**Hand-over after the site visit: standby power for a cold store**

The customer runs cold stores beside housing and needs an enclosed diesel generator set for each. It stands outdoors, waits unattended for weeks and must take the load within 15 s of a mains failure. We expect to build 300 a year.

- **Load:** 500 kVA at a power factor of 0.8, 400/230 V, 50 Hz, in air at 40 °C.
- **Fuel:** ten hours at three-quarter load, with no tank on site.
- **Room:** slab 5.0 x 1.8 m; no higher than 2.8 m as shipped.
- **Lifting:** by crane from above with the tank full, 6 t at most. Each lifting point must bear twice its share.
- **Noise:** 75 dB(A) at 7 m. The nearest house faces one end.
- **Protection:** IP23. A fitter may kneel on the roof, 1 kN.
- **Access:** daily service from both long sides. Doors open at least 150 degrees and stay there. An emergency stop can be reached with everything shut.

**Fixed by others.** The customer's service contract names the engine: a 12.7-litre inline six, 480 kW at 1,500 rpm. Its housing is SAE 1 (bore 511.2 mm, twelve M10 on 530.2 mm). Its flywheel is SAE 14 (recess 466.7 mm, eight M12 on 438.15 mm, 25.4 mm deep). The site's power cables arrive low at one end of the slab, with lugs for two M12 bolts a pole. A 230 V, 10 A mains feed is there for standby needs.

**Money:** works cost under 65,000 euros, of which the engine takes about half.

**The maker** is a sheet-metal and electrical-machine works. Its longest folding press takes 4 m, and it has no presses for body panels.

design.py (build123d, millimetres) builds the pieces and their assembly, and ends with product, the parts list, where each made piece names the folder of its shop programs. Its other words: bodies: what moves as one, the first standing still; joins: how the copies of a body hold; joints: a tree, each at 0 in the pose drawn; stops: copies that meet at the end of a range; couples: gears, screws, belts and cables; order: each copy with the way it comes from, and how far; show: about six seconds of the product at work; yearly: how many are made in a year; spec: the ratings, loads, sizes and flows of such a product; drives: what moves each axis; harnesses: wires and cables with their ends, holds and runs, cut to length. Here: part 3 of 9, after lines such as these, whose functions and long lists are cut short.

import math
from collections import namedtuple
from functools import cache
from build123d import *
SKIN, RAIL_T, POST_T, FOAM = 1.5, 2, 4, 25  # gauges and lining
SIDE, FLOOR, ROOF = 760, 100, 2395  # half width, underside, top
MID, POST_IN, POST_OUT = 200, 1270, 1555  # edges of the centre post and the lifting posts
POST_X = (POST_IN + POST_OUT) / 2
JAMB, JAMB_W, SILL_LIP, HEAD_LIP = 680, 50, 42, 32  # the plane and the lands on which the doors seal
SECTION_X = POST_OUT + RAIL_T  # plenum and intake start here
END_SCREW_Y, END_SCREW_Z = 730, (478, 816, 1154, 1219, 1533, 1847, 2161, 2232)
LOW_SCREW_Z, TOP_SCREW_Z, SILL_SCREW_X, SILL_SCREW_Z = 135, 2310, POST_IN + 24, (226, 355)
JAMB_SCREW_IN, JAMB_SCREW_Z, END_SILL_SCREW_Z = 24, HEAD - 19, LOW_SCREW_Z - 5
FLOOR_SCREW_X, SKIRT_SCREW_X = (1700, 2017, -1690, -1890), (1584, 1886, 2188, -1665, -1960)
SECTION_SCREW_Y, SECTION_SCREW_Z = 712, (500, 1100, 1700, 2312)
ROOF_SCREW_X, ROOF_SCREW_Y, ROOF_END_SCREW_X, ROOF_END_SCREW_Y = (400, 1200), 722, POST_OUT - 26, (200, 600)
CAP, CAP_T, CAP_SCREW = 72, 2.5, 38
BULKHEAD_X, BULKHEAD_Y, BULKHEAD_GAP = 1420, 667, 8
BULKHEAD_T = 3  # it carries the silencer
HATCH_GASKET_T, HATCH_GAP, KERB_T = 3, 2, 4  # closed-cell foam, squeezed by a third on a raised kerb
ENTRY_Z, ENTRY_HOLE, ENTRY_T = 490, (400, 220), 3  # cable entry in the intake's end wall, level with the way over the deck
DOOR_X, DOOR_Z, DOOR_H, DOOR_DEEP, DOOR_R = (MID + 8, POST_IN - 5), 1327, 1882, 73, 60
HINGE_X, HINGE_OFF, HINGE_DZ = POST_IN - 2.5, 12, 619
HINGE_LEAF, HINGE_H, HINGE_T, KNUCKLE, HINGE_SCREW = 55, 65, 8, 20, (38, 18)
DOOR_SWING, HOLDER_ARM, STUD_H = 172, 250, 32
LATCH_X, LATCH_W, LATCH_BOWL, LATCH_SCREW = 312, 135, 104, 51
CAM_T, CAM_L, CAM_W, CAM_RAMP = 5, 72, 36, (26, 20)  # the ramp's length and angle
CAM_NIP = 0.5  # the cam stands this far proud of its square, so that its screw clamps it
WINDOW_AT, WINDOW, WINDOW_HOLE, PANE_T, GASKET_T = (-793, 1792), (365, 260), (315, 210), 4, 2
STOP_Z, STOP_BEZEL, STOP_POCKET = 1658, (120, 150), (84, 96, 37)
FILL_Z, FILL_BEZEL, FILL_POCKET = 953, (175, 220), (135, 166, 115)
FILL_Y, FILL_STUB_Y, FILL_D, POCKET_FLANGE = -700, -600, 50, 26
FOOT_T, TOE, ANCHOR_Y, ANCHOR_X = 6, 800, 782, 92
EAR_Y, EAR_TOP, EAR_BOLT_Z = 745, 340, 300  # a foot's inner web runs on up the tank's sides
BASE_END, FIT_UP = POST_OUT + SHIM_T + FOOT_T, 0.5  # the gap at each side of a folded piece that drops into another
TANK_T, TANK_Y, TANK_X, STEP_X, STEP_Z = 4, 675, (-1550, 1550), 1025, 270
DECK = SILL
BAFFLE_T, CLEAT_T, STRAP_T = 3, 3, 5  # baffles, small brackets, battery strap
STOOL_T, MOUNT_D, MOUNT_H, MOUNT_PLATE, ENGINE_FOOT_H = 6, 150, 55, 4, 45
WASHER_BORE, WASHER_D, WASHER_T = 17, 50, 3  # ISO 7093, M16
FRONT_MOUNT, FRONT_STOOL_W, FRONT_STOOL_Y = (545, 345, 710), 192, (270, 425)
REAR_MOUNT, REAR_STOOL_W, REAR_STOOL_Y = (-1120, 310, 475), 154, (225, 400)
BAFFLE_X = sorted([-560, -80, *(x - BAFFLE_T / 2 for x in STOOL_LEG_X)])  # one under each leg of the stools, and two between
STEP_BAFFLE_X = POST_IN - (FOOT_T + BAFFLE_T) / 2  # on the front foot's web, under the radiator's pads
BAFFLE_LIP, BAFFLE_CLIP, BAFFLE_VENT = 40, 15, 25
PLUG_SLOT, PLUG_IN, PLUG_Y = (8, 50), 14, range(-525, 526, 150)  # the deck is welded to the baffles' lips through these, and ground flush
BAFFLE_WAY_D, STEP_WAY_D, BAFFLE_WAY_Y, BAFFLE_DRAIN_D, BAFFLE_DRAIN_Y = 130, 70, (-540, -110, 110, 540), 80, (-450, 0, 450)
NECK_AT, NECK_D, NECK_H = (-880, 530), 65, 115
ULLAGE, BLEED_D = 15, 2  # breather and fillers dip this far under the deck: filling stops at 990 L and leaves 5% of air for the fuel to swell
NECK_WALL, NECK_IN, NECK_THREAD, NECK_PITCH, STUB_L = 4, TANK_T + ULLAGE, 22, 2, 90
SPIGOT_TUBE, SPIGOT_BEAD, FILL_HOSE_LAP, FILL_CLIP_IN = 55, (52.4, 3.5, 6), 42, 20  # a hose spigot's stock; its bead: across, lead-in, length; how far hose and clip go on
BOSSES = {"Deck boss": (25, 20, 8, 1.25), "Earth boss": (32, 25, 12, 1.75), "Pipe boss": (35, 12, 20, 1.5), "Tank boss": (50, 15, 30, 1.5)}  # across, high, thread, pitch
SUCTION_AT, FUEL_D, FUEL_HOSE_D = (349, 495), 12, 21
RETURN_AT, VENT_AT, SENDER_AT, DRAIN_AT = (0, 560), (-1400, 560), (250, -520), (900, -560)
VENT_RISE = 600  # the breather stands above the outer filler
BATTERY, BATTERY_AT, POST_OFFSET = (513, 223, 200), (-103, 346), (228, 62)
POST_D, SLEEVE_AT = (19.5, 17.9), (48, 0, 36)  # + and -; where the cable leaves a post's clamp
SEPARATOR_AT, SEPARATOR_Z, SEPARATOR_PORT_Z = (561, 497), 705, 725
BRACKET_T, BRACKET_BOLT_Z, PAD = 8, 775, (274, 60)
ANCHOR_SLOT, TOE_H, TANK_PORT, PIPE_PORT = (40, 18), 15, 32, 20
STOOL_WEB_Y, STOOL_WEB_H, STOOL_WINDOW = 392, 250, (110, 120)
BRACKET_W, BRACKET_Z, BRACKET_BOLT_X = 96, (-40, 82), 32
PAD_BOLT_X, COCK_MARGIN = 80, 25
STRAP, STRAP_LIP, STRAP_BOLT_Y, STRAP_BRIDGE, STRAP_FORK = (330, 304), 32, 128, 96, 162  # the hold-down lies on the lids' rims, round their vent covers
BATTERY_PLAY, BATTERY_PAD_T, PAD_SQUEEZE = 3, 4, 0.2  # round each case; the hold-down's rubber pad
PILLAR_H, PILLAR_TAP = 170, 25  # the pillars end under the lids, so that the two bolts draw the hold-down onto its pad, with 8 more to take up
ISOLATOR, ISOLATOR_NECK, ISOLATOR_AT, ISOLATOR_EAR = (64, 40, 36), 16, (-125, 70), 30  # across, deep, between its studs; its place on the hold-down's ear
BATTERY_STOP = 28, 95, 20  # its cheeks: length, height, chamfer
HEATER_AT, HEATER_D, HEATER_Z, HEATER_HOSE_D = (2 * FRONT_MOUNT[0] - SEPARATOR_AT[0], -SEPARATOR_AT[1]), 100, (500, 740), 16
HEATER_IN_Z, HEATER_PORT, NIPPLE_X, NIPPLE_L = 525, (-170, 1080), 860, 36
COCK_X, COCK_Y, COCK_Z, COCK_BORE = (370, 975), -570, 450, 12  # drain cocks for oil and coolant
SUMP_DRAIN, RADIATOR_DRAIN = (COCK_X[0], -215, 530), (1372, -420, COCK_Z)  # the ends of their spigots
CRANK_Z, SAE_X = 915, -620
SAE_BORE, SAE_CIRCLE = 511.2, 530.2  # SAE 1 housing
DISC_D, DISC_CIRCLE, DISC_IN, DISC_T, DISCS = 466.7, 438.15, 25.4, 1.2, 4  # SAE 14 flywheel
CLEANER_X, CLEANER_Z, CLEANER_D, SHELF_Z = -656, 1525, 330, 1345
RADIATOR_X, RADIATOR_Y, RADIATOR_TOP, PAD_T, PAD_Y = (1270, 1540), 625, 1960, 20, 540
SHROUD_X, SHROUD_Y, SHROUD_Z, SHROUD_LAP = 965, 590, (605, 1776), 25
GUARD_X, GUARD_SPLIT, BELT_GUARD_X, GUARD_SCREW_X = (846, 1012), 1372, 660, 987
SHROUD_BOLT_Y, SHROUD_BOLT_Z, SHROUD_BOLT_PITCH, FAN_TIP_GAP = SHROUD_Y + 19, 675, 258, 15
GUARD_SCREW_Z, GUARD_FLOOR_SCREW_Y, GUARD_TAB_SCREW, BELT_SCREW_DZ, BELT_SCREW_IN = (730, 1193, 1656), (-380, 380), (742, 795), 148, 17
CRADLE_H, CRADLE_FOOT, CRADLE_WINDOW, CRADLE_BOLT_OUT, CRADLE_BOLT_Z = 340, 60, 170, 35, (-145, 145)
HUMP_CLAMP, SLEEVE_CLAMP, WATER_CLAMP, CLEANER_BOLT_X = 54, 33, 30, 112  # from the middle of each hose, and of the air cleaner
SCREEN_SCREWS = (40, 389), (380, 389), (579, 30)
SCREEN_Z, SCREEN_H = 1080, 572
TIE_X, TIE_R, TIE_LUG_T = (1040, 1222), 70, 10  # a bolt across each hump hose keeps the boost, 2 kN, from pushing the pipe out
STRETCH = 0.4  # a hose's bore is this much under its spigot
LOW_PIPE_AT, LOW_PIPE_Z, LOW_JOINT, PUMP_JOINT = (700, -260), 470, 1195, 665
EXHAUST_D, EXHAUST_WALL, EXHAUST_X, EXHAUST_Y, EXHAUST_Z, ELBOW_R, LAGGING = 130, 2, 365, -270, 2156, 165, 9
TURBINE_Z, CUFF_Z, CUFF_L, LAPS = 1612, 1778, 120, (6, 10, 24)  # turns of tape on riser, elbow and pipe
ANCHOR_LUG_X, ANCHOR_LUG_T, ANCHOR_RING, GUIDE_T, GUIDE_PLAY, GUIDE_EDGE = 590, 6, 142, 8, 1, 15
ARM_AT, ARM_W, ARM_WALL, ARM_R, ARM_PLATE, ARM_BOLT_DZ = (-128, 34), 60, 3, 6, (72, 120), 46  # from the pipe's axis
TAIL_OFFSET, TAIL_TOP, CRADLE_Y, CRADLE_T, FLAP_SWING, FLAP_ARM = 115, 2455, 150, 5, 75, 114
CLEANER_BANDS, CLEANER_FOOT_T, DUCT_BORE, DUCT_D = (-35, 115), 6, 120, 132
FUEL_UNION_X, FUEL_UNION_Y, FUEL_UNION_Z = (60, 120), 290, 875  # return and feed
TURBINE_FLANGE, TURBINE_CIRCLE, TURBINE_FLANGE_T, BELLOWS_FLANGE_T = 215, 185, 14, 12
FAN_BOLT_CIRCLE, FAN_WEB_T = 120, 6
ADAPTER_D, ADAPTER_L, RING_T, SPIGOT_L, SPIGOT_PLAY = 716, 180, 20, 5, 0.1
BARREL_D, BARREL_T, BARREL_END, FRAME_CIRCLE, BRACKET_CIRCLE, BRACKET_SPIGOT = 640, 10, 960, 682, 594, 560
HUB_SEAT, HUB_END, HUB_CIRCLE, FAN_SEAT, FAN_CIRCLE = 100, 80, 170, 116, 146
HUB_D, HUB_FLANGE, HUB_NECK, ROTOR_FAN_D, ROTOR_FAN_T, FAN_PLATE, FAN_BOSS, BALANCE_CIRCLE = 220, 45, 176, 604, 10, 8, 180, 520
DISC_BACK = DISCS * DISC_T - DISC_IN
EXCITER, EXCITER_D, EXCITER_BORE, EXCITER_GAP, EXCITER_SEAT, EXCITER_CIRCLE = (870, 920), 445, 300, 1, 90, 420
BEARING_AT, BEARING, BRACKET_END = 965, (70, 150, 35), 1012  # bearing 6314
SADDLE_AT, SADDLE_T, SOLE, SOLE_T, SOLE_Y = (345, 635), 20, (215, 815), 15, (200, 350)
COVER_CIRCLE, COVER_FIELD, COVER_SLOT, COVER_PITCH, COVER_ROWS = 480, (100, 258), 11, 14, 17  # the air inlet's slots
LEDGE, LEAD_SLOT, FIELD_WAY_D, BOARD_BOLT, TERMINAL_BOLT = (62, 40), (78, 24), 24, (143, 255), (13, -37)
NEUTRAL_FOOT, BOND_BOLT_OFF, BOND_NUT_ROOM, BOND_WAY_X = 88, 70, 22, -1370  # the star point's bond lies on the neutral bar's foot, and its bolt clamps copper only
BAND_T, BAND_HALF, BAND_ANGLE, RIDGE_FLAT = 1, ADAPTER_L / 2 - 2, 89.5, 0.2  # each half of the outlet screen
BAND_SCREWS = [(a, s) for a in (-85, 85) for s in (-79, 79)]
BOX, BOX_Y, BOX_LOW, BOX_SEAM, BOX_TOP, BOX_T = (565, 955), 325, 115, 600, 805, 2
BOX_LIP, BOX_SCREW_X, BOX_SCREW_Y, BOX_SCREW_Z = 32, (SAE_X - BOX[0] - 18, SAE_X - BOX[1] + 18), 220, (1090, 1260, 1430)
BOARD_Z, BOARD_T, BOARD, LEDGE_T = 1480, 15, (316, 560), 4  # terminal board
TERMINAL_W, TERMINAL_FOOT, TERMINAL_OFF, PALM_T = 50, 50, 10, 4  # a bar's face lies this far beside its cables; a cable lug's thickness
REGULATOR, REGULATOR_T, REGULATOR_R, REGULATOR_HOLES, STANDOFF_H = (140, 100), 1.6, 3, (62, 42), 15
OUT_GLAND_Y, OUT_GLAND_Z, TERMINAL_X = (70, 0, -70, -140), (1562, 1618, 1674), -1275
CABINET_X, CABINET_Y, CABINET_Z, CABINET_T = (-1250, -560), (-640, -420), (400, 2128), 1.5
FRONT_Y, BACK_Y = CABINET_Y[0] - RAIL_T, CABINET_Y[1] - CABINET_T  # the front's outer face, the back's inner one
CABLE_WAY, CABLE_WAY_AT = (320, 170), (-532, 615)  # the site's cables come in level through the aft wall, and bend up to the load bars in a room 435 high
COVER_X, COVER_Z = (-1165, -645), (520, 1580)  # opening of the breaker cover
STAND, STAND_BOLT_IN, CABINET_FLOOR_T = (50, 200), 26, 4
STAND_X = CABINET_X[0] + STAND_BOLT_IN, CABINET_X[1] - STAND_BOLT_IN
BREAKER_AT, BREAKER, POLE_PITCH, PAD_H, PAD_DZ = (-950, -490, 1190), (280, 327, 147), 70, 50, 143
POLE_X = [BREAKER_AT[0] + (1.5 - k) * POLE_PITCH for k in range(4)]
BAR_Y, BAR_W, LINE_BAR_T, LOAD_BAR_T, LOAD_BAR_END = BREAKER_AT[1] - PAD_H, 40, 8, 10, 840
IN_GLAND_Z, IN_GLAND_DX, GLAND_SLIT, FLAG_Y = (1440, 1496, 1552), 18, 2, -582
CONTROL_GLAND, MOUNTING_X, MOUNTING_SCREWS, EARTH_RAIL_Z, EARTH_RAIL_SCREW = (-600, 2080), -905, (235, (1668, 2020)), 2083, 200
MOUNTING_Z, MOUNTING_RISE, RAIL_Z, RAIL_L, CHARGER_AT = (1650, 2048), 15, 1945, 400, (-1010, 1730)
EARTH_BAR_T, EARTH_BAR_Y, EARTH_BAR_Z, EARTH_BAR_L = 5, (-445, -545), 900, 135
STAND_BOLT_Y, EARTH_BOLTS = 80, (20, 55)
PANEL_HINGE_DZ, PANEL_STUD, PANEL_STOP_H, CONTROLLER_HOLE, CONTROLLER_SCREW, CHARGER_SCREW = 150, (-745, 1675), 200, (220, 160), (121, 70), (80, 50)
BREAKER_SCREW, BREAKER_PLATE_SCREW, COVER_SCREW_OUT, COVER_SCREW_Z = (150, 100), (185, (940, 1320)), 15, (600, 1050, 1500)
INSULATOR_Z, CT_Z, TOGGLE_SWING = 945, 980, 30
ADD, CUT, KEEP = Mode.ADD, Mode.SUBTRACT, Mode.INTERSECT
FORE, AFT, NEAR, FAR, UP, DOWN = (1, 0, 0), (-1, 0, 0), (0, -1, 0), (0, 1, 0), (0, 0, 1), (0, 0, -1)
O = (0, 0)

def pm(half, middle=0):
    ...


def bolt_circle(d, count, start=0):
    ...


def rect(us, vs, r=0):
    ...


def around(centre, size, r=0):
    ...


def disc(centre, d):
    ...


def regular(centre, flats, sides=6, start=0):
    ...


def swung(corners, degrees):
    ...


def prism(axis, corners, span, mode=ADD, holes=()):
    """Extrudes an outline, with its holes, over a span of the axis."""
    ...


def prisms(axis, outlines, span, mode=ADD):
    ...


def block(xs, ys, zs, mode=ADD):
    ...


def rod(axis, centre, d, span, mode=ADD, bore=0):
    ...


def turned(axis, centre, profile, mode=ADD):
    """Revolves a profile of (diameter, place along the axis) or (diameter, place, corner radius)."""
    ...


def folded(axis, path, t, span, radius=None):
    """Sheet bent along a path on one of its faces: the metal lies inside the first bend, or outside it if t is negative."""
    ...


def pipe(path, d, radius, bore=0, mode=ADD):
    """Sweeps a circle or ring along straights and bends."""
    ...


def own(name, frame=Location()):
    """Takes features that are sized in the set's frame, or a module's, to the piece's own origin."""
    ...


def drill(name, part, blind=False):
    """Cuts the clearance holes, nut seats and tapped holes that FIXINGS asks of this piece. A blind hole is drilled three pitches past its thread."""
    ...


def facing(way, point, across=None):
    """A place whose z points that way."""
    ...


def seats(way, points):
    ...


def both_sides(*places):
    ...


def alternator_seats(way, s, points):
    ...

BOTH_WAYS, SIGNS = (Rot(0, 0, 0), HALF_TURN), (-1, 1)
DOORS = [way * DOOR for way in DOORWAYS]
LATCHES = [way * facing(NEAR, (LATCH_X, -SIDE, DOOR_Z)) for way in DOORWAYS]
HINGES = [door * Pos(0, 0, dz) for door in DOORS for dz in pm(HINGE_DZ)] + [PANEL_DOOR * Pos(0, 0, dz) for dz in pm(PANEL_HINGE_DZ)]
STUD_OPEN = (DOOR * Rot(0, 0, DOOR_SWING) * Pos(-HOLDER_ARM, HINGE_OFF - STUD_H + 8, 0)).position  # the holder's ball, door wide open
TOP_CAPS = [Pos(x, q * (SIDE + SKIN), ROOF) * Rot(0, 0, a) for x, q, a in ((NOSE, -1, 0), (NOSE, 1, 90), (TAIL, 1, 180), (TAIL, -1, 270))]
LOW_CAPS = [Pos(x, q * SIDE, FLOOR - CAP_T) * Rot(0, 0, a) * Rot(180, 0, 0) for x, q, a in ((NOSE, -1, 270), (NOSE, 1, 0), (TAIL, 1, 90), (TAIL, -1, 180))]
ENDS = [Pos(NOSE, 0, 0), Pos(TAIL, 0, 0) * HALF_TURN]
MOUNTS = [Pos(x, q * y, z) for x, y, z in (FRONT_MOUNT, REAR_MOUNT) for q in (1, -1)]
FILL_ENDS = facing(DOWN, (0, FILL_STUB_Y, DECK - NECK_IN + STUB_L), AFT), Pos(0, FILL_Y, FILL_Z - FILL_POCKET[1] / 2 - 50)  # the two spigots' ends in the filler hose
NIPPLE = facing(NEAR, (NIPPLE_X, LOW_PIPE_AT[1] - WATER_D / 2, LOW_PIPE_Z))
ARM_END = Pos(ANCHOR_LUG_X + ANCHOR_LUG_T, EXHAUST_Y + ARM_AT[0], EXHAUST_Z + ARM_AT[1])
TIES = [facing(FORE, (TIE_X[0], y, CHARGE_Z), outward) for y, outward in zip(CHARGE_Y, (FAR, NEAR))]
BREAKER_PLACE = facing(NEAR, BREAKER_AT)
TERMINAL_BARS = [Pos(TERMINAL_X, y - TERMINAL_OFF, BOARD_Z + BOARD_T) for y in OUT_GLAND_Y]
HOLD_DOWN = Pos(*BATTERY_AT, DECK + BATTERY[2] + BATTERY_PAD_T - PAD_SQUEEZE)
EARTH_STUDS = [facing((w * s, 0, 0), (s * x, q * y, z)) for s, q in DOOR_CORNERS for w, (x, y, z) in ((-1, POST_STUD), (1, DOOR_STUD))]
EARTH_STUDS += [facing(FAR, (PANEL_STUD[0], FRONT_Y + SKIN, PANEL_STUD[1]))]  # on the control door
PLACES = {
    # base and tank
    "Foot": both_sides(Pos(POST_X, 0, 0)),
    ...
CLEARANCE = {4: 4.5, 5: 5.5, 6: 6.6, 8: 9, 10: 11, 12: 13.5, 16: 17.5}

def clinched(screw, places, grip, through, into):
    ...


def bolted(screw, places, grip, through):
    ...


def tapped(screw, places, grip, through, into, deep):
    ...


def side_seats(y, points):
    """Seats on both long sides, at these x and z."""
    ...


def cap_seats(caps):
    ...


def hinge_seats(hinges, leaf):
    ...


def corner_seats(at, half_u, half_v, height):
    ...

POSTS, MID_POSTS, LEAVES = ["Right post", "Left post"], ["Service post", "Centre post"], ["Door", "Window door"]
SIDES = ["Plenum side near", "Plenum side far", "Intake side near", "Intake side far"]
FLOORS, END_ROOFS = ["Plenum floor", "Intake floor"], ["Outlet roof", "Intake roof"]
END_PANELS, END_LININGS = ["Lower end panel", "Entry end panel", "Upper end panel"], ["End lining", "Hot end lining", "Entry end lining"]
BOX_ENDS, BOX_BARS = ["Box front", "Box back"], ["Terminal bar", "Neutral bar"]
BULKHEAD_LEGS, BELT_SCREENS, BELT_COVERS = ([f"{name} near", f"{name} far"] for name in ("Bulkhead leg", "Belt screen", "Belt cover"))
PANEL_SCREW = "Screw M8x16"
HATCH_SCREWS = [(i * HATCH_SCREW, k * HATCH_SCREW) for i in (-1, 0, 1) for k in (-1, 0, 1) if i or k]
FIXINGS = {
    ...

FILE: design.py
    "inner jambs": clinched("Screw M6x12", side_seats(JAMB, [(x, JAMB_SCREW_Z) for x in pm(MID + JAMB_SCREW_IN)]), 2 * RAIL_T, ["Roof rail"], MID_POSTS),
    "outer jambs": tapped("Screw M6x12", side_seats(JAMB, [(x, JAMB_SCREW_Z) for x in pm(POST_IN - JAMB_SCREW_IN)]), RAIL_T, ["Roof rail"], POSTS, POST_T),
    "plenum": clinched(PANEL_SCREW, seats(FORE, [(SECTION_X + SKIN, y, z) for y in pm(SECTION_SCREW_Y) for z in SECTION_SCREW_Z]),  # turned from inside the plenum
                       POST_T + RAIL_T + SKIN, [*SIDES[:2], *BULKHEAD_LEGS], POSTS),
    "intake": clinched(PANEL_SCREW, seats(FORE, [(POST_T - POST_OUT, y, z) for y in pm(SECTION_SCREW_Y) for z in SECTION_SCREW_Z]),
                       POST_T + RAIL_T + SKIN, [*POSTS, "Rear header", "Portal leg"], SIDES[2:]),
    "floors": clinched(PANEL_SCREW, side_seats(SIDE, [(x, LOW_SCREW_Z) for x in FLOOR_SCREW_X]), 2 * SKIN, SIDES, FLOORS),
    "end roofs": clinched(PANEL_SCREW, side_seats(SIDE + SKIN, [(x, TOP_SCREW_Z) for x in SKIRT_SCREW_X]), 2 * SKIN, END_ROOFS, SIDES),
    "end panels": clinched(PANEL_SCREW, [end * facing(FORE, (0, y, z)) for end in ENDS for y in pm(END_SCREW_Y) for z in END_SCREW_Z], 2 * SKIN, END_PANELS + END_ROOFS, SIDES),
    "end sills": clinched(PANEL_SCREW, [end * facing(FORE, (0, 0, END_SILL_SCREW_Z)) for end in ENDS], 2 * SKIN, END_PANELS, FLOORS),
    "top caps": clinched(PANEL_SCREW, cap_seats(TOP_CAPS), CAP_T + 2 * SKIN, ["Corner cap", *END_ROOFS], SIDES),
    "low cap sides": clinched(PANEL_SCREW, [s for s in cap_seats(LOW_CAPS) if abs(s.position.Y) > SIDE], CAP_T + 2 * SKIN, SIDES, FLOORS),
    "low cap ends": clinched(PANEL_SCREW, [s for s in cap_seats(LOW_CAPS) if abs(s.position.Y) < SIDE], CAP_T + 2 * SKIN, END_PANELS, SIDES),
    "roof sides": clinched(PANEL_SCREW, both_sides(*seats(UP, [(x, y, ROOF) for x in ROOF_SCREW_X for y in pm(ROOF_SCREW_Y)])), SKIN + RAIL_T, ["Roof panel"], ["Roof rail"]),
    "roof ends": clinched(PANEL_SCREW, both_sides(*seats(UP, [(ROOF_END_SCREW_X, q * y, ROOF + SKIN) for q in SIGNS for y in ROOF_END_SCREW_Y])), 2 * SKIN + RAIL_T,
                          ["Cover strip", "Roof panel"], ["Spreader", "Rear header"]),
    "hatch": tapped("Screw M5x12", [PLACES["Roof hatch"][0] * Pos(*at, SKIN) for at in HATCH_SCREWS], SKIN + HATCH_GAP, ["Roof hatch", "Hatch gasket"], ["Hatch kerb"], KERB_T),
    "entry": clinched("Screw M6x12", corner_seats(PLACES["Entry plate"][0], ENTRY_HOLE[0] / 2 + 16, ENTRY_HOLE[1] / 2 + 16, ENTRY_T), ENTRY_T + SKIN, ["Entry plate"], ["Entry end panel"]),
    "stop pocket": clinched("Screw M5x12", corner_seats(PLACES["Stop bezel"][0], 28, STOP_BEZEL[1] / 2 - 11, SKIN), SKIN + 2 * RAIL_T, ["Stop bezel", "Service post"], ["Stop pocket"]),
    "filler pocket": clinched("Screw M5x12", corner_seats(PLACES["Filler bezel"][0], 54, FILL_BEZEL[1] / 2 - 11, SKIN), SKIN + 2 * RAIL_T, ["Filler bezel", "Service post"], ["Filler pocket"]),
    # doors
    "frame leaves": tapped("Screw M6x16", hinge_seats(HINGES[:8], 1), HINGE_T, ["Hinge frame leaf"], POSTS, POST_T),
    "door leaves": clinched("Screw M6x16", hinge_seats(HINGES[:8], -1), HINGE_T + SKIN, ["Hinge door leaf"], LEAVES),
    "latches": clinched("Screw M5x12", [s for at in LATCHES for s in corner_seats(at, LATCH_SCREW, LATCH_SCREW, 2)], 2 + SKIN, ["Latch dish"], LEAVES),
    "cams": tapped("Flange bolt M6x12", [at * Pos(0, 0, -CAM_T) * Rot(180, 0, 0) for at in PLACES["Latch cam"]], CAM_NIP, [], ["Latch handle", "Lock insert"], 16),
    "holder studs": clinched("Holder stud", [door * facing(NEAR, (-HOLDER_ARM, HINGE_OFF, 0)) for door in DOORS], SKIN, [], LEAVES),
    "holder sockets": tapped("Holder socket", side_seats(SIDE, [(x, DOOR_Z) for x in pm(round(STUD_OPEN.X))]), 0, [], POSTS, POST_T),
    "window": clinched("Screw M5x12", corner_seats(PLACES["Window pane"][0], WINDOW[0] / 2 - 18, WINDOW[1] / 2 - 18, PANE_T), PANE_T + GASKET_T + SKIN,
                       ["Window pane", "Window gasket"], ["Window door"]),
    # base, engine, cooling, exhaust
    "strap pillars": tapped("Strap pillar", [at * Pos(0, 0, BOSSES["Deck boss"][1]) for at in PLACES["Deck boss"]], 0, [], ["Deck boss"], BOSSES["Deck boss"][1]),
    "battery strap": tapped("Bolt M8x35", [HOLD_DOWN * Pos(0, y, STRAP_T) for y in pm(STRAP_BOLT_Y)], HOLD_DOWN.position.Z + STRAP_T - DECK - BOSSES["Deck boss"][1] - PILLAR_H,
                            ["Battery strap"], ["Strap pillar"], PILLAR_TAP),
    "separator": tapped("Bolt M8x16", seats(FAR, [(x, FRONT_STOOL_Y[1] + BRACKET_T + 8, BRACKET_BOLT_Z) for x in pm(BRACKET_BOLT_X, SEPARATOR_AT[0])]), 8, ["Separator head"], ["Separator bracket"], BRACKET_T),
    "heater": tapped("Bolt M8x16", seats(NEAR, [(x, -FRONT_STOOL_Y[1] - BRACKET_T - 8, BRACKET_BOLT_Z) for x in pm(BRACKET_BOLT_X, HEATER_AT[0])]), 8, ["Jacket heater"], ["Heater bracket"], BRACKET_T),
    "engine feet": tapped("Bolt M16x65", [at * Pos(0, 0, WASHER_T) for at in PLACES["Mount washer"][:2]], WASHER_T + ENGINE_FOOT_H, ["Engine foot"], ["Mount top"], 24),
    "alternator feet": tapped("Bolt M16x35", [at * Pos(0, 0, WASHER_T) for at in PLACES["Mount washer"][2:]], WASHER_T + SOLE_T, ["Sole plate"], ["Rear mount top"], 24),
    "fan": tapped("Bolt M8x20", [PLACES["Fan"][0] * Pos(u, v, FAN_WEB_T) for u, v in bolt_circle(FAN_BOLT_CIRCLE, 6)], FAN_WEB_T, ["Fan"], ["Fan pulley"], 18),
    "air cleaner": tapped("Bolt M8x16", seats(UP, [(x, y, SHELF_Z + CLEANER_FOOT_T) for x in pm(CLEANER_BOLT_X, CLEANER_X) for y in CLEANER_BANDS]), CLEANER_FOOT_T, ["Air cleaner"], ["Engine"], 12),
    "radiator": tapped("Bolt M12x25", [at * Pos(x, 0, PAD_T + 8) for at in PLACES["Radiator pad"] for x in pm(PAD_BOLT_X)], 8, ["Radiator"], ["Radiator pad"], PAD_T),
    "shroud": tapped("Bolt M8x16", seats(AFT, [(RADIATOR_X[0] - SKIN, y, SHROUD_BOLT_Z + SHROUD_BOLT_PITCH * k) for y in pm(SHROUD_BOLT_Y) for k in range(5)]), SKIN, ["Shroud"], ["Radiator"], 18),
    "guards": clinched("Bolt M8x16", side_seats(SHROUD_Y + SKIN, [(GUARD_SCREW_X, z) for z in GUARD_SCREW_Z]), 2 * SKIN, ["Fan guard", "Guard side"], ["Shroud"]),
    "fan screens": clinched("Flange bolt M6x12", seats(AFT, [(GUARD_X[0] - SKIN, q * y, GUARD_SPLIT + 4 + z) for q in SIGNS for y, z in SCREEN_SCREWS]), 2 * SKIN, [], ["Fan guard"]),
    "guard floor": clinched("Bolt M8x16", seats(DOWN, [(GUARD_SCREW_X, y, SHROUD_Z[0] - SKIN) for y in GUARD_FLOOR_SCREW_Y]), 2 * SKIN, ["Guard floor"], ["Shroud bottom"]),
    "guard tabs": clinched("Flange bolt M6x12", side_seats(SHROUD_Y + SKIN, [GUARD_TAB_SCREW]), 2 * SKIN, ["Guard side"], ["Guard floor"]),
    "belt screens": clinched("Flange bolt M6x12", side_seats(SHROUD_Y + SKIN, [(BELT_GUARD_X + BELT_SCREW_IN, z) for z in pm(BELT_SCREW_DZ, SCREEN_Z)]), 2 * SKIN, ["Guard side"], BELT_SCREENS),
    "belt covers": clinched("Flange bolt M6x12", side_seats(SHROUD_Y + SKIN, [((BELT_GUARD_X + GUARD_X[0]) / 2, GUARD_SPLIT - BELT_SCREW_IN)]), 2 * SKIN, ["Guard side"], BELT_COVERS),
    "hose tie": tapped("Tie bolt", [at * facing(DOWN, (TIE_R, 0, 0)) for at in TIES], TIE_X[1] - TIE_X[0], ["Tie lug"], ["Charge cooler"], 16),
    "bellows": tapped("Exhaust bolt M10x25", seats(UP, [(EXHAUST_X + u, EXHAUST_Y + v, TURBINE_Z + BELLOWS_FLANGE_T) for u, v in bolt_circle(TURBINE_CIRCLE, 4, 45)]),
                      BELLOWS_FLANGE_T, ["Exhaust bellows"], ["Turbocharger"], TURBINE_FLANGE_T),
    "cradles": tapped("Bolt M8x20", seats(FORE, [(BULKHEAD_X + BULKHEAD_T + CRADLE_T, y, EXHAUST_Z + dz) for y in pm(CRADLE_Y + CRADLE_BOLT_OUT, EXHAUST_Y) for dz in CRADLE_BOLT_Z]),
                        CRADLE_T + BULKHEAD_T, ["Silencer cradle", "Bulkhead"], ["Exhaust guide"], GUIDE_T),
    "anchor": tapped("Exhaust bolt M8x16", [ARM_END * facing(AFT, (-ANCHOR_LUG_T, 0, dz)) for dz in pm(ARM_BOLT_DZ)], ANCHOR_LUG_T, ["Anchor lug"], ["Arm plate"], GUIDE_T),
    # alternator
    "housing": tapped("Bolt M10x35", alternator_seats(UP, RING_T, bolt_circle(SAE_CIRCLE, 12, 15)), RING_T, ["Adapter"], ["Engine"], 22),
    "flywheel": tapped("Bolt M12x25", alternator_seats(UP, DISC_BACK, bolt_circle(DISC_CIRCLE, 8, 22.5)), DISCS * DISC_T, ["Coupling disc"], ["Crankshaft"], 26),
    "hub": tapped("Bolt M16x30", alternator_seats(DOWN, -DISC_IN, bolt_circle(HUB_CIRCLE, 8, 22.5)), DISCS * DISC_T, ["Coupling disc"], ["Hub"], 30),
    "rotor fan": tapped("Bolt M10x25", alternator_seats(UP, HUB_END + ROTOR_FAN_T, bolt_circle(FAN_CIRCLE, 4, 45)), ROTOR_FAN_T, ["Rotor fan"], ["Hub"], 20),
    "frame": tapped("Bolt M12x35", alternator_seats(UP, ADAPTER_L + RING_T, bolt_circle(FRAME_CIRCLE, 12, 15)), RING_T, ["Barrel flange"], ["Adapter"], RING_T),
    "end bracket": tapped("Bolt M12x35", alternator_seats(UP, BARREL_END + RING_T, bolt_circle(BRACKET_CIRCLE, 6)), RING_T, ["End bracket"], ["Barrel ring"], RING_T),
    "exciter": tapped("Bolt M8x70", alternator_seats(DOWN, EXCITER[0], bolt_circle(EXCITER_CIRCLE, 4, 45)), EXCITER[1] - EXCITER[0], ["Exciter stator core"], ["End bracket"], 24),
    "inlet cover": tapped("Screw M6x12", alternator_seats(UP, BRACKET_END + SKIN, bolt_circle(COVER_CIRCLE, 4, 45)), SKIN, ["Inlet cover"], ["End bracket"], 14),
    "outlet screens": tapped("Screw M6x12", [at * Rot(0, 0, a) * facing(FORE, (ADAPTER_D / 2 + BAND_T, 0, s)) for at in PLACES["Outlet screen"] for a, s in BAND_SCREWS],
                             BAND_T + 0.1, ["Outlet screen"], ["Adapter"], 14),
    "box sides": clinched("Screw M6x12", side_seats(BOX_Y, [(x, z) for x in BOX_SCREW_X for z in BOX_SCREW_Z]), 2 * BOX_T, ["Box side"], BOX_ENDS),
    "box hood": clinched("Screw M6x12", seats(UP, [(x, y, CRANK_Z + BOX_TOP + BOX_T) for x in BOX_SCREW_X for y in pm(BOX_SCREW_Y)]), 2 * BOX_T, ["Box hood"], ["Gland panel", "Box back"]),
    "gland panel": clinched("Flange bolt M6x12", seats(UP, [(BOX_SCREW_X[0], y, CRANK_Z + BOX_SEAM + BOX_T) for y in pm(BOX_SCREW_Y)]), 2 * BOX_T, ["Gland panel"], ["Box front"]),
    "terminal board": clinched("Bar bolt M8x25", corner_seats(PLACES["Terminal board"][0], *BOARD_BOLT, BOARD_T), BOARD_T + LEDGE_T, ["Terminal board"], ["Board ledge"]),
    "terminal bars": bolted("Bar bolt M8x35", [at * Pos(x, TERMINAL_BOLT[1], LINE_BAR_T) for at in TERMINAL_BARS for x in pm(TERMINAL_BOLT[0])], LINE_BAR_T + BOARD_T, [*BOX_BARS, "Terminal board"]),
    "star point": clinched("Bar bolt M8x25", [TERMINAL_BARS[3] * Pos(0, -BOND_BOLT_OFF, LINE_BAR_T + PALM_T)], LINE_BAR_T + PALM_T, [], ["Neutral bar"]),
    "terminal lugs": bolted("Bar bolt M10x30", seats(FAR, [(TERMINAL_X, y - TERMINAL_OFF + PALM_T, z) for y in OUT_GLAND_Y for z in OUT_GLAND_Z]), LINE_BAR_T + 2 * PALM_T, BOX_BARS),
    "standoffs": tapped("Standoff", corner_seats(PLACES["Regulator board"][0], *REGULATOR_HOLES, -STANDOFF_H), 0, [], ["Terminal board"], BOARD_T),
    "regulator": tapped("Screw M4x6", corner_seats(PLACES["Regulator board"][0], *REGULATOR_HOLES, REGULATOR_T), REGULATOR_T, ["Regulator board"], ["Standoff"], 8),
    "bonds": tapped("Bar bolt M12x25", [at * Pos(0, 0, BOSSES["Earth boss"][1] + PALM_T) for at in PLACES["Earth boss"]], PALM_T, [], ["Earth boss"], BOSSES["Earth boss"][1]),
    # cabinet
    "cabinet": tapped("Bolt M10x16", seats(UP, [(x, y, CABINET_Z[0] + CABINET_FLOOR_T) for x in STAND_X for y in pm(STAND_BOLT_Y, sum(CABINET_Y) / 2)]), CABINET_FLOOR_T,
                      ["Cabinet floor"], ["Cabinet stand"], CABINET_Z[0] - DECK),
    "gland plate": clinched("Screw M6x12", corner_seats(PLACES["Gland plate"][0], CABLE_WAY[0] / 2 + 14, CABLE_WAY[1] / 2 - 10, ENTRY_T), ENTRY_T + CABINET_T, ["Gland plate"], ["Cabinet"]),
    "mounting plate": clinched("Screw M6x12", seats(FAR, [(x, CABINET_Y[1], z) for x in pm(MOUNTING_SCREWS[0], MOUNTING_X) for z in MOUNTING_SCREWS[1]]),
                               CABINET_T + RAIL_T, ["Cabinet"], ["Mounting plate"]),
    "earth rail": tapped("Screw M6x12", seats(FAR, [(x, CABINET_Y[1], EARTH_RAIL_Z) for x in pm(EARTH_RAIL_SCREW, MOUNTING_X)]), CABINET_T, ["Cabinet"], ["Earth rail"], 12),

    "earth bar": bolted("Bar bolt M10x25", seats(AFT, [(CABINET_X[0], EARTH_BAR_Y[0] - back, EARTH_BAR_Z) for back in EARTH_BOLTS]), CABINET_T + EARTH_BAR_T, ["Cabinet", "Earth bar"]),
    "breaker plate": clinched("Screw M6x12", seats(FAR, [(x, CABINET_Y[1], z) for x in pm(BREAKER_PLATE_SCREW[0], BREAKER_AT[0]) for z in BREAKER_PLATE_SCREW[1]]), CABINET_T + 3, ["Cabinet"], ["Breaker plate"]),
    "breaker": clinched("Bolt M6x40", corner_seats(BREAKER_PLACE, *BREAKER_SCREW, 30), 33, ["Breaker"], ["Breaker plate"]),
    "insulator feet": tapped("Bolt M10x16", seats(FAR, [(x, BREAKER_AT[1] + 3, INSULATOR_Z) for x in POLE_X]), 3, ["Breaker plate"], ["Bar insulator"], 17.5),
    "insulator heads": tapped("Bolt M10x25", seats(NEAR, [(x, BAR_Y - LOAD_BAR_T, INSULATOR_Z) for x in POLE_X]), LOAD_BAR_T, ["Load bar"], ["Bar insulator"], 17.5),
    "load pads": tapped("Bar bolt M10x25", seats(NEAR, [(x, BAR_Y - LOAD_BAR_T, BREAKER_AT[2] - PAD_DZ) for x in POLE_X]), LOAD_BAR_T, ["Load bar"], ["Breaker"], 22),
    "line pads": tapped("Bar bolt M10x25", seats(NEAR, [(x, BAR_Y - LINE_BAR_T, BREAKER_AT[2] + PAD_DZ) for x in POLE_X]), LINE_BAR_T, ["Line bar"], ["Breaker"], 22),
    "line lugs": bolted("Bar bolt M10x25", seats(AFT, [(x + IN_GLAND_DX + TERMINAL_OFF - PALM_T, FLAG_Y, z) for x in POLE_X for z in IN_GLAND_Z]), LINE_BAR_T + PALM_T, ["Line bar"]),
    "breaker cover": clinched("Screw M6x12", seats(NEAR, [(x, FRONT_Y - SKIN, z) for x in (COVER_X[0] - COVER_SCREW_OUT, COVER_X[1] + COVER_SCREW_OUT) for z in COVER_SCREW_Z]),
                              SKIN + RAIL_T, ["Breaker cover"], ["Cabinet front"]),
    "control frame leaves": clinched("Screw M6x16", hinge_seats(HINGES[8:], 1), HINGE_T + RAIL_T, [], ["Cabinet front"]),
    "control door leaves": clinched("Screw M6x16", hinge_seats(HINGES[8:], -1), HINGE_T + SKIN, [], ["Control door"]),
    "controller": clinched("Screw M5x12", corner_seats(PLACES["Controller"][0], *CONTROLLER_SCREW, 6), 6 + SKIN, ["Controller"], ["Control door"]),
    "charger": clinched("Screw M5x12", corner_seats(PLACES["Battery charger"][0], *CHARGER_SCREW, 3)[::3], 3 + RAIL_T, ["Battery charger"], ["Mounting plate"]),
    "hat rail": clinched("Screw M5x12", [PLACES["Hat rail"][0] * Pos(u, 0, 1) for u in pm(RAIL_L / 2 - 12)], 1 + RAIL_T, ["Hat rail"], ["Mounting plate"]),
}

Fastener = namedtuple("Fastener", "fixing screw nut host way seat")


def new_copy(name, at):
    PLACES.setdefault(name, []).append(at)
    return f"{name}-{len(PLACES[name])}"


def nearest_copy(names, seat):
    return min(((at.position - seat.position).length, f"{name}-{k + 1}") for name in names for k, at in enumerate(PLACES[name]))[1] if names else None


def direction(at, way=UP):
    return [round(v, 4) + 0.0 for v in (at * Pos(way)).position - at.position]


EARTH_NUTS = [new_copy("Flange nut M6", at * Pos(0, 0, 1)) for at in EARTH_STUDS]  # on the straps' ring terminals
MOUNT_NUTS = [new_copy("Nut M16", at * Pos(0, 0, -STOOL_T) * Rot(180, 0, 0)) for at in MOUNTS]
FASTENERS = [Fastener(key, new_copy(f.screw, seat), f.nut and new_copy(f.nut, seat * Pos(0, 0, -f.grip) * Rot(180, 0, 0)), nearest_copy(f.into, seat), direction(seat), seat)
             for key, f in FIXINGS.items() for seat in f.seats]


# ---------------------------------------------------------------- base and tank
def make_foot():
    """The ears of its inner web are welded up the tank's sides, and hold the posts against sway."""
    inner, outer = POST_IN - FOOT_T - POST_X, BASE_END - POST_X
    with BuildPart() as foot:
        folded("Y", [(inner, EAR_TOP), (inner, 0), (outer, 0), (outer, FLOOR)], FOOT_T, pm(TOE))
        prisms("X", [[(q * TOE, TOE_H), (q * TOE, EAR_TOP), (q * EAR_Y, EAR_TOP), (q * EAR_Y, FLOOR, FOOT_T), (q * SIDE, FLOOR)] for q in SIGNS], (inner, outer), CUT)
        prism("X", rect(pm(TANK_Y + FIT_UP), (FLOOR, DECK), 2 * TANK_T), (inner, outer), CUT)  # the pan's bed
        prisms("Z", [around((x, y), ANCHOR_SLOT, ANCHOR_SLOT[1] / 2) for x in pm(ANCHOR_X) for y in pm(ANCHOR_Y)], (0, FOOT_T), CUT)  # for M16 anchors
        drill("Foot", foot)
    return foot.part


def make_tank_pan():
    with BuildPart() as pan, own("Tank pan"):
        folded("X", [(-TANK_Y, DECK), (-TANK_Y, FLOOR), (TANK_Y, FLOOR), (TANK_Y, DECK)], TANK_T, pm(BASE_END))
        rod("Z", DRAIN_AT, TANK_PORT, (FLOOR, FLOOR + TANK_T), CUT)
    return pan.part


def make_tank_deck():
    low, half = FLOOR + TANK_T, TANK_Y - TANK_T - FIT_UP
    ports = ((NECK_AT, NECK_D), ((0, FILL_STUB_Y), FILL_D), (SUCTION_AT, PIPE_PORT), (RETURN_AT, PIPE_PORT))
    with BuildPart() as deck, own("Tank deck"):
        folded("Y", [(TANK_X[0], low), (TANK_X[0], DECK), (STEP_X, DECK), (STEP_X, STEP_Z), (TANK_X[1], STEP_Z), (TANK_X[1], low)], TANK_T, pm(half))
        prism("X", rect(pm(half), (low, DECK + 20), TANK_T), TANK_X, KEEP)  # the end walls follow the pan's bends
        prisms("Z", [disc(at, d + 0.2) for at, d in ports] + [disc(at, TANK_PORT) for at in (VENT_AT, SENDER_AT)], (DECK - TANK_T, DECK), CUT)
        prisms("Z", [around((x + PLUG_IN, y), PLUG_SLOT, PLUG_SLOT[0] / 2) for x in (*BAFFLE_X, STEP_BAFFLE_X) for y in PLUG_Y], (STEP_Z - TANK_T, DECK), CUT)
    return deck.part


def cross_member(top, way):
    """It carries what stands on the deck to the pan's sides, and stays the deck against pressure."""
    high, half = top - FLOOR - 2 * TANK_T, TANK_Y - TANK_T - FIT_UP
    with BuildPart() as baffle:
        folded("Y", [(0, 0), (0, high), (BAFFLE_LIP, high)], BAFFLE_T, pm(half))
        prisms("X", [[(q * half, 0), (q * half, BAFFLE_CLIP), (q * (half - BAFFLE_CLIP), 0)] for q in SIGNS], (0, BAFFLE_T), CUT)  # clear of the pan's bends
        prisms("X", [rect(pm(BAFFLE_VENT, y), (high - BAFFLE_VENT, high)) for y in pm(half)], (0, BAFFLE_LIP), CUT)  # air passes right under the deck
        prisms("X", [disc((y, high / 2), way) for y in BAFFLE_WAY_Y] + [disc((y, 0), BAFFLE_DRAIN_D) for y in BAFFLE_DRAIN_Y], (0, BAFFLE_T), CUT)
    return baffle.part


def make_tank_baffle():
    return cross_member(DECK, BAFFLE_WAY_D)


def make_step_baffle():
    return cross_member(STEP_Z, STEP_WAY_D)


def make_front_stool():  # its second leg is welded in
    half, high = FRONT_STOOL_W / 2, FRONT_MOUNT[2] - DECK
    with BuildPart() as stool:
        folded("Y", [(-half, 0), (-half, high), (half, high)], STOOL_T, [y - FRONT_MOUNT[1] for y in FRONT_STOOL_Y])
        rod("Z", O, CLEARANCE[16], (high - STOOL_T, high), CUT)
    return stool.part


def make_stool_leg():
    with BuildPart() as leg:
        block((-STOOL_T, 0), pm((FRONT_STOOL_Y[1] - FRONT_STOOL_Y[0]) / 2), (0, FRONT_MOUNT[2] - DECK - STOOL_T))
    return leg.part


def make_rear_stool():
    half, high = REAR_STOOL_W / 2, REAR_MOUNT[2] - DECK
    with BuildPart() as stool:
        folded("Y", [(-half, 0), (-half, high), (half, high), (half, 0)], STOOL_T, [y - REAR_MOUNT[1] for y in REAR_STOOL_Y])
        rod("Z", O, CLEARANCE[16], (high - STOOL_T, high), CUT)
    return stool.part


def make_stool_web():
    with BuildPart() as web:
        prism("Y", rect(pm(FRONT_STOOL_W / 2 - STOOL_T), (0, STOOL_WEB_H)), pm(STOOL_T / 2))
        prism("Y", around(O, STOOL_WINDOW, 20), pm(STOOL_T), CUT)
    return web.part


@cache
def make_separator_bracket():
    half, (low, high), (left, right) = FRONT_STOOL_W / 2, BRACKET_Z, pm(BRACKET_W / 2, SEPARATOR_AT[0] - FRONT_MOUNT[0])
    with BuildPart() as bracket:
        prism("Y", [(-half, low), (half, low), (half, 0), (right, 0, 6), (right, high, 6), (left, high, 6), (left, 0, 6), (-half, 0)], (0, BRACKET_T))
        drill("Separator bracket", bracket)
    return bracket.part


def make_radiator_pad():
    with BuildPart() as pad:
        prism("Z", around(O, PAD), (0, PAD_T))
        drill("Radiator pad", pad)
    return pad.part


def weld_boss(name):
    """Tapped right through, and chamfered at its free end."""
    d, high, thread, _ = BOSSES[name]
    with BuildPart() as boss:
        turned("Z", O, [(thread, 0), (d, 0), (d, high - 1), (d - 2, high), (thread, high)])
    return boss.part


def make_cabinet_stand():  # a flat bar, welded all round to the deck
    with BuildPart() as stand:
        prism("Z", around(O, STAND), (0, CABINET_Z[0] - DECK))
        drill("Cabinet stand", stand)
    return stand.part


def make_battery_stop():
    half, (cheek, high, clip) = BATTERY[1] / 2 + CLEAT_T + BATTERY_PLAY, BATTERY_STOP
    with BuildPart() as stop:
        folded("Z", [(cheek, -half), (-CLEAT_T, -half), (-CLEAT_T, half), (cheek, half)], CLEAT_T, (0, high))
        prism("Y", [(cheek - clip, high), (cheek, high), (cheek, high - clip)], pm(half), CUT)
    return stop.part


def make_deck_boss():
    return weld_boss("Deck boss")


def make_earth_boss():
    return weld_boss("Earth boss")


def make_cock_bracket():
    high = COCK_Z - DECK
    with BuildPart() as bracket:
        prism("Y", [(-COCK_MARGIN, 0), (COCK_MARGIN, 0), (COCK_MARGIN, high + COCK_MARGIN, 10), (-COCK_MARGIN, high + COCK_MARGIN, 10)], (0, STOOL_T), holes=[disc((0, high), 22.5)])
    return bracket.part


def vent_cover_forks(span):
    prisms("Z", [rect((s * STRAP_BRIDGE / 2, s * STRAP[0]), pm(STRAP_FORK / 2), 10) for s in SIGNS], span, CUT)


def make_battery_strap():
    (long, wide), (x, z) = STRAP, ISOLATOR_AT
    with BuildPart() as strap:
        folded("X", [(-wide / 2, STRAP_LIP), (-wide / 2, 0), (wide / 2, 0), (wide / 2, STRAP_LIP)], STRAP_T, pm(long / 2))
        prism("Y", [(x - ISOLATOR_EAR, STRAP_LIP), (x + ISOLATOR_EAR, STRAP_LIP), (x + ISOLATOR_EAR, z + ISOLATOR_EAR, 10), (x - ISOLATOR_EAR, z + ISOLATOR_EAR, 10)],
              (wide / 2 - STRAP_T, wide / 2), holes=[disc(ISOLATOR_AT, 22.5)])
        vent_cover_forks((0, STRAP_T))
        drill("Battery strap", strap)
    return strap.part


def make_battery_pad():
    with BuildPart() as pad:
        prism("Z", around(O, (STRAP[0], BATTERY[1]), 3), (-BATTERY_PAD_T, 0))
        vent_cover_forks((-BATTERY_PAD_T, 0))
    return pad.part


def tube(d, wall, span, axis="Z"):
    with BuildPart() as part:
        rod(axis, O, d, span, bore=d - 2 * wall)
    return part.part


def make_filler_neck():
    bore = NECK_D - 2 * NECK_WALL
    with BuildPart() as neck:
        turned("Z", O, [(bore, -NECK_IN), (NECK_D, -NECK_IN), (NECK_D, NECK_H - 1.5), (NECK_D - 3, NECK_H), (bore, NECK_H)])
    return neck.part


def spigot_profile():
    """From the chamfered end to the bead that keeps the hose on."""
    bead, lead_in, long = SPIGOT_BEAD
    return [(FILL_D - 3, STUB_L), (FILL_D, STUB_L - 1.5), (FILL_D, long + (bead - FILL_D) / 2), (bead, long), (bead, lead_in), (FILL_D - STRETCH, 0)]


def make_filler_spigot():  # plain, in the tank's deck
    bore = FILL_D - 2 * NECK_WALL
    with BuildPart() as spigot:
        turned("Z", O, [(bore, 0), (bore, STUB_L), *spigot_profile()])
    return spigot.part


def make_filler_stub():  # the same with the cap's thread at its chamfered end
    return make_filler_spigot()


def make_pipe_boss():
    return weld_boss("Pipe boss")


def make_dip_pipe():
    with BuildPart() as dip:
        rod("Z", O, 20, (1, 12))
        prism("Z", regular(O, 24), (12, 22))
        rod("Z", O, FUEL_D, (FLOOR + 25 - DECK, 60))
        rod("Z", O, FUEL_D - 3, (FLOOR - DECK, 60), CUT)
    return dip.part


def make_tank_boss():
    return weld_boss("Tank boss")


def screw_cap(d):
    with BuildPart() as cap:
        turned("Z", O, [(0, 0), (d, 0), (d, -18), (d + 20, -18), (d + 20, 12, 5), (0, 12)])
        prisms("Z", [disc(at, 14) for at in bolt_circle(d + 28, 10)], (-18, 12), CUT)
    return cap.part


def make_tank_cap():
    return screw_cap(NECK_D)


def make_filler_cap():
    return screw_cap(FILL_D)


@cache
def make_drain_plug():
    with BuildPart() as plug:
        rod("Z", O, 30, (-14, 0))
        prism("Z", regular(O, 36), (0, 10))
    return plug.part


def make_tank_vent():
    ceiling = -BOSSES["Tank boss"][1] - TANK_T
    with BuildPart() as vent:
        add(make_drain_plug())
        turned("Z", O, [(0, ceiling - ULLAGE), (27, ceiling - ULLAGE), (27, VENT_RISE), (48, VENT_RISE), (48, VENT_RISE + 30, 8), (0, VENT_RISE + 30)])
        rod("Z", O, 20, (ceiling - ULLAGE, VENT_RISE + 20), CUT)
        prisms("X", [disc((0, VENT_RISE + 11), 14), disc((0, ceiling), BLEED_D)], pm(25), CUT)  # the air cushion bleeds off slowly as the fuel warms
    return vent.part


def make_level_sender():
    with BuildPart() as sender:
        add(make_drain_plug())
        rod("Z", O, 24, (-265, -14))
        rod("Z", O, 32, (10, 30))
    return sender.part


def make_mount_base():
    with BuildPart() as plate:
        rod("Z", O, MOUNT_D, (0, MOUNT_PLATE))
        rod("Z", O, 16, (-26, 0))
    return plate.part


def make_mount_rubber():
    with BuildPart() as rubber:
        rod("Z", O, MOUNT_D - 2, (MOUNT_PLATE, MOUNT_H - MOUNT_PLATE))
        rod("Z", O, 30, (MOUNT_H - 28, MOUNT_H), CUT)
    return rubber.part


def make_mount_top():
    with BuildPart() as plate:
        rod("Z", O, MOUNT_D, (MOUNT_H - MOUNT_PLATE, MOUNT_H))
        rod("Z", O, 30, (MOUNT_H - 28, MOUNT_H))
        drill("Mount top", plate)
    return plate.part


def make_rear_mount_base():
    return make_mount_base()


def make_rear_mount_rubber():
    return make_mount_rubber()


def make_rear_mount_top():
    return make_mount_top()


def battery_post(at, d, foot, mode=ADD):  # battery post, taper 1 in 9
    turned("Z", at, [(0, foot), (d, foot), (d - 17 / 9, foot + 17), (0, foot + 17)], mode)


def make_battery():
    long, wide, high = BATTERY
    with BuildPart() as battery:
        prism("Z", around(O, (long - 8, wide - 8), 8), (0, high - 30))
        prism("Z", around(O, (long, wide), 8), (0, 12))
        prism("Z", around(O, (long, wide), 8), (high - 30, high))
        prisms("Y", [rect(pm(2, 40 * k), (high - 42, high - 30)) for k in range(-6, 7)], pm(wide / 2 - 1))  # ribs under the lid
        prism("Z", rect((-185, 205), pm(75), 10), (high, high + 14))
        prisms("Z", [disc((-150 + 64 * k, 0), 28) for k in range(6)], (high + 14, high + 18))
        for y, d in zip((POST_OFFSET[1], -POST_OFFSET[1]), POST_D):
            battery_post((-POST_OFFSET[0], y), d, high)
    return battery.part


def battery_clamp(d):
    with BuildPart() as clamp:
        rod("Z", O, 30, (2, 16))
        block((-30, 36), pm(9), (2, 16))
        block((18, 36), pm(9), (16, SLEEVE_AT[2]))
        rod("X", SLEEVE_AT[1:], 22, (18, SLEEVE_AT[0]))
        prism("Y", regular((-22, 9), 10), pm(14))  # pinch bolt
        block((-16, 0), pm(1), (0, 16), CUT)
        battery_post(O, d, 0, CUT)
    return clamp.part


def make_plus_clamp():
    return battery_clamp(POST_D[0])


def make_minus_clamp():
    return battery_clamp(POST_D[1])


def make_isolator():
    d, deep, apart = ISOLATOR
    with BuildPart() as case:
        turned("Z", O, [(0, -deep), (d, -deep, 3), (d, 0, 3), (22, 0), (22, ISOLATOR_NECK), (12.1, ISOLATOR_NECK), (12.1, 0), (0, 0)])
        prisms("Z", [disc((0, v), 10) for v in pm(apart / 2)], (-deep - 18, -deep))
    return case.part


def make_isolator_key():
    with BuildPart() as key:
        rod("Z", O, 12, (0, ISOLATOR_NECK + 8))
        prism("Z", around(O, (7, 44), 3), (ISOLATOR_NECK + 4, ISOLATOR_NECK + 26))
    return key.part


def make_isolator_nut():
    return make_lock_nut()


def make_separator_head():
    back = FRONT_STOOL_Y[1] + BRACKET_T - SEPARATOR_AT[1]
    with BuildPart() as head:
        prism("Z", rect(pm(58), (back, 58), 22), (0, 36))
        prism("Y", rect(pm(46), (0, 86), 6), (back, back + 8))
        prisms("Z", [disc((0, 5), 36), disc((38, 20), 16), disc((-38, 20), 16)], (36, 48))
        prisms("Y", [rect(pm(12, x), (10, 46), 4) for x in pm(18)], (50, 60), CUT)  # cored out beside a rib
        for y in (0, -38):  # inlet and outlet unions
            prism("X", regular((y, 20), 24), (-125, -50))
            rod("X", (y, 20), FUEL_D, (-155, -125))
            rod("X", (y, 20), 8, (-155, -20), CUT)
        rod("Z", (-20, -19), 46, (0, 26), CUT)
        drill("Separator head", head)
    return head.part


def make_separator_can():
    with BuildPart() as can:
        turned("Z", O, [(0, 0), (114, 0, 4), (114, -172), (118, -172), (118, -180), (0, -180)])
    return can.part


def make_separator_bowl():
    with BuildPart() as bowl:
        turned("Z", O, [(0, -180), (108, -180), (104, -215, 18), (38, -218), (38, -252, 4), (0, -252)])
        prisms("Z", [swung(rect((44, 56), pm(2)), a) for a in range(0, 360, 30)], (-198, -182))  # ribs for the hand
    return bowl.part


def fuel_hose(name, path, radius):
    with BuildPart() as hose, own(name):
        pipe(path, FUEL_HOSE_D, radius, FUEL_D - STRETCH)
    return hose.part


def make_suction_hose():
    x, y = SUCTION_AT
    path = [(x, y, DECK + 25), (x, y, 480), (265, y, 610), (265, y, 690), (350, SEPARATOR_AT[1], SEPARATOR_PORT_Z), (SEPARATOR_AT[0] - 127, SEPARATOR_AT[1], SEPARATOR_PORT_Z)]
    return fuel_hose("Suction hose", path, 65)


def make_feed_hose():
    y, union = SEPARATOR_AT[1] - 38, (FUEL_UNION_X[1], FUEL_UNION_Y)
    return fuel_hose("Feed hose", [(SEPARATOR_AT[0] - 127, y, SEPARATOR_PORT_Z), (360, y, SEPARATOR_PORT_Z), (250, 400, 680), (*union, 680), (*union, FUEL_UNION_Z + 30)], 65)


def make_return_hose():
    union = FUEL_UNION_X[0], FUEL_UNION_Y
    return fuel_hose("Return hose", [(*RETURN_AT, DECK + 25), (*RETURN_AT, 660), (*union, 740), (*union, FUEL_UNION_Z + 30)], 65)


def make_filler_hose():
    low, top = ((at * Pos(0, 0, FILL_HOSE_LAP)).position for at in FILL_ENDS)
    with BuildPart() as hose, own("Filler hose"):
        pipe([low, (0, FILL_STUB_Y, 530), (0, FILL_Y, 750), top], FILL_D + 10, 200, FILL_D - STRETCH)
    return hose.part


def small_hose(name, path, radius):
    with BuildPart() as hose, own(name):
        pipe(path, HEATER_HOSE_D + 8, radius, HEATER_HOSE_D - STRETCH)
    return hose.part


def make_oil_drain_hose():
    x, y, z = SUMP_DRAIN
    return small_hose("Oil drain hose", [(x, y + 30, z), (x, y - 50, z), (x, COCK_Y + 110, COCK_Z), (x, COCK_Y + 18, COCK_Z)], 100)


def make_coolant_drain_hose():
    x, y, z = RADIATOR_DRAIN
    return small_hose("Coolant drain hose", [(x + 30, y, z), (COCK_X[1], y, z), (COCK_X[1], COCK_Y + 18, z)], 90)


def make_heater_feed_hose():
    x, y = HEATER_AT
    return small_hose("Heater feed hose", [(NIPPLE * Pos(0, 0, 10)).position, (NIPPLE_X, y, LOW_PIPE_Z), (x + 215, y, LOW_PIPE_Z), (x + 120, y, HEATER_IN_Z), (x + 58, y, HEATER_IN_Z)], 80)


def make_heater_riser_hose():
    (x, y), (wall, z) = HEATER_AT, HEATER_PORT
    return small_hose("Heater riser hose", [(x, y, HEATER_Z[1] + 8), (x, y, z), (x, wall - 12, z)], 120)
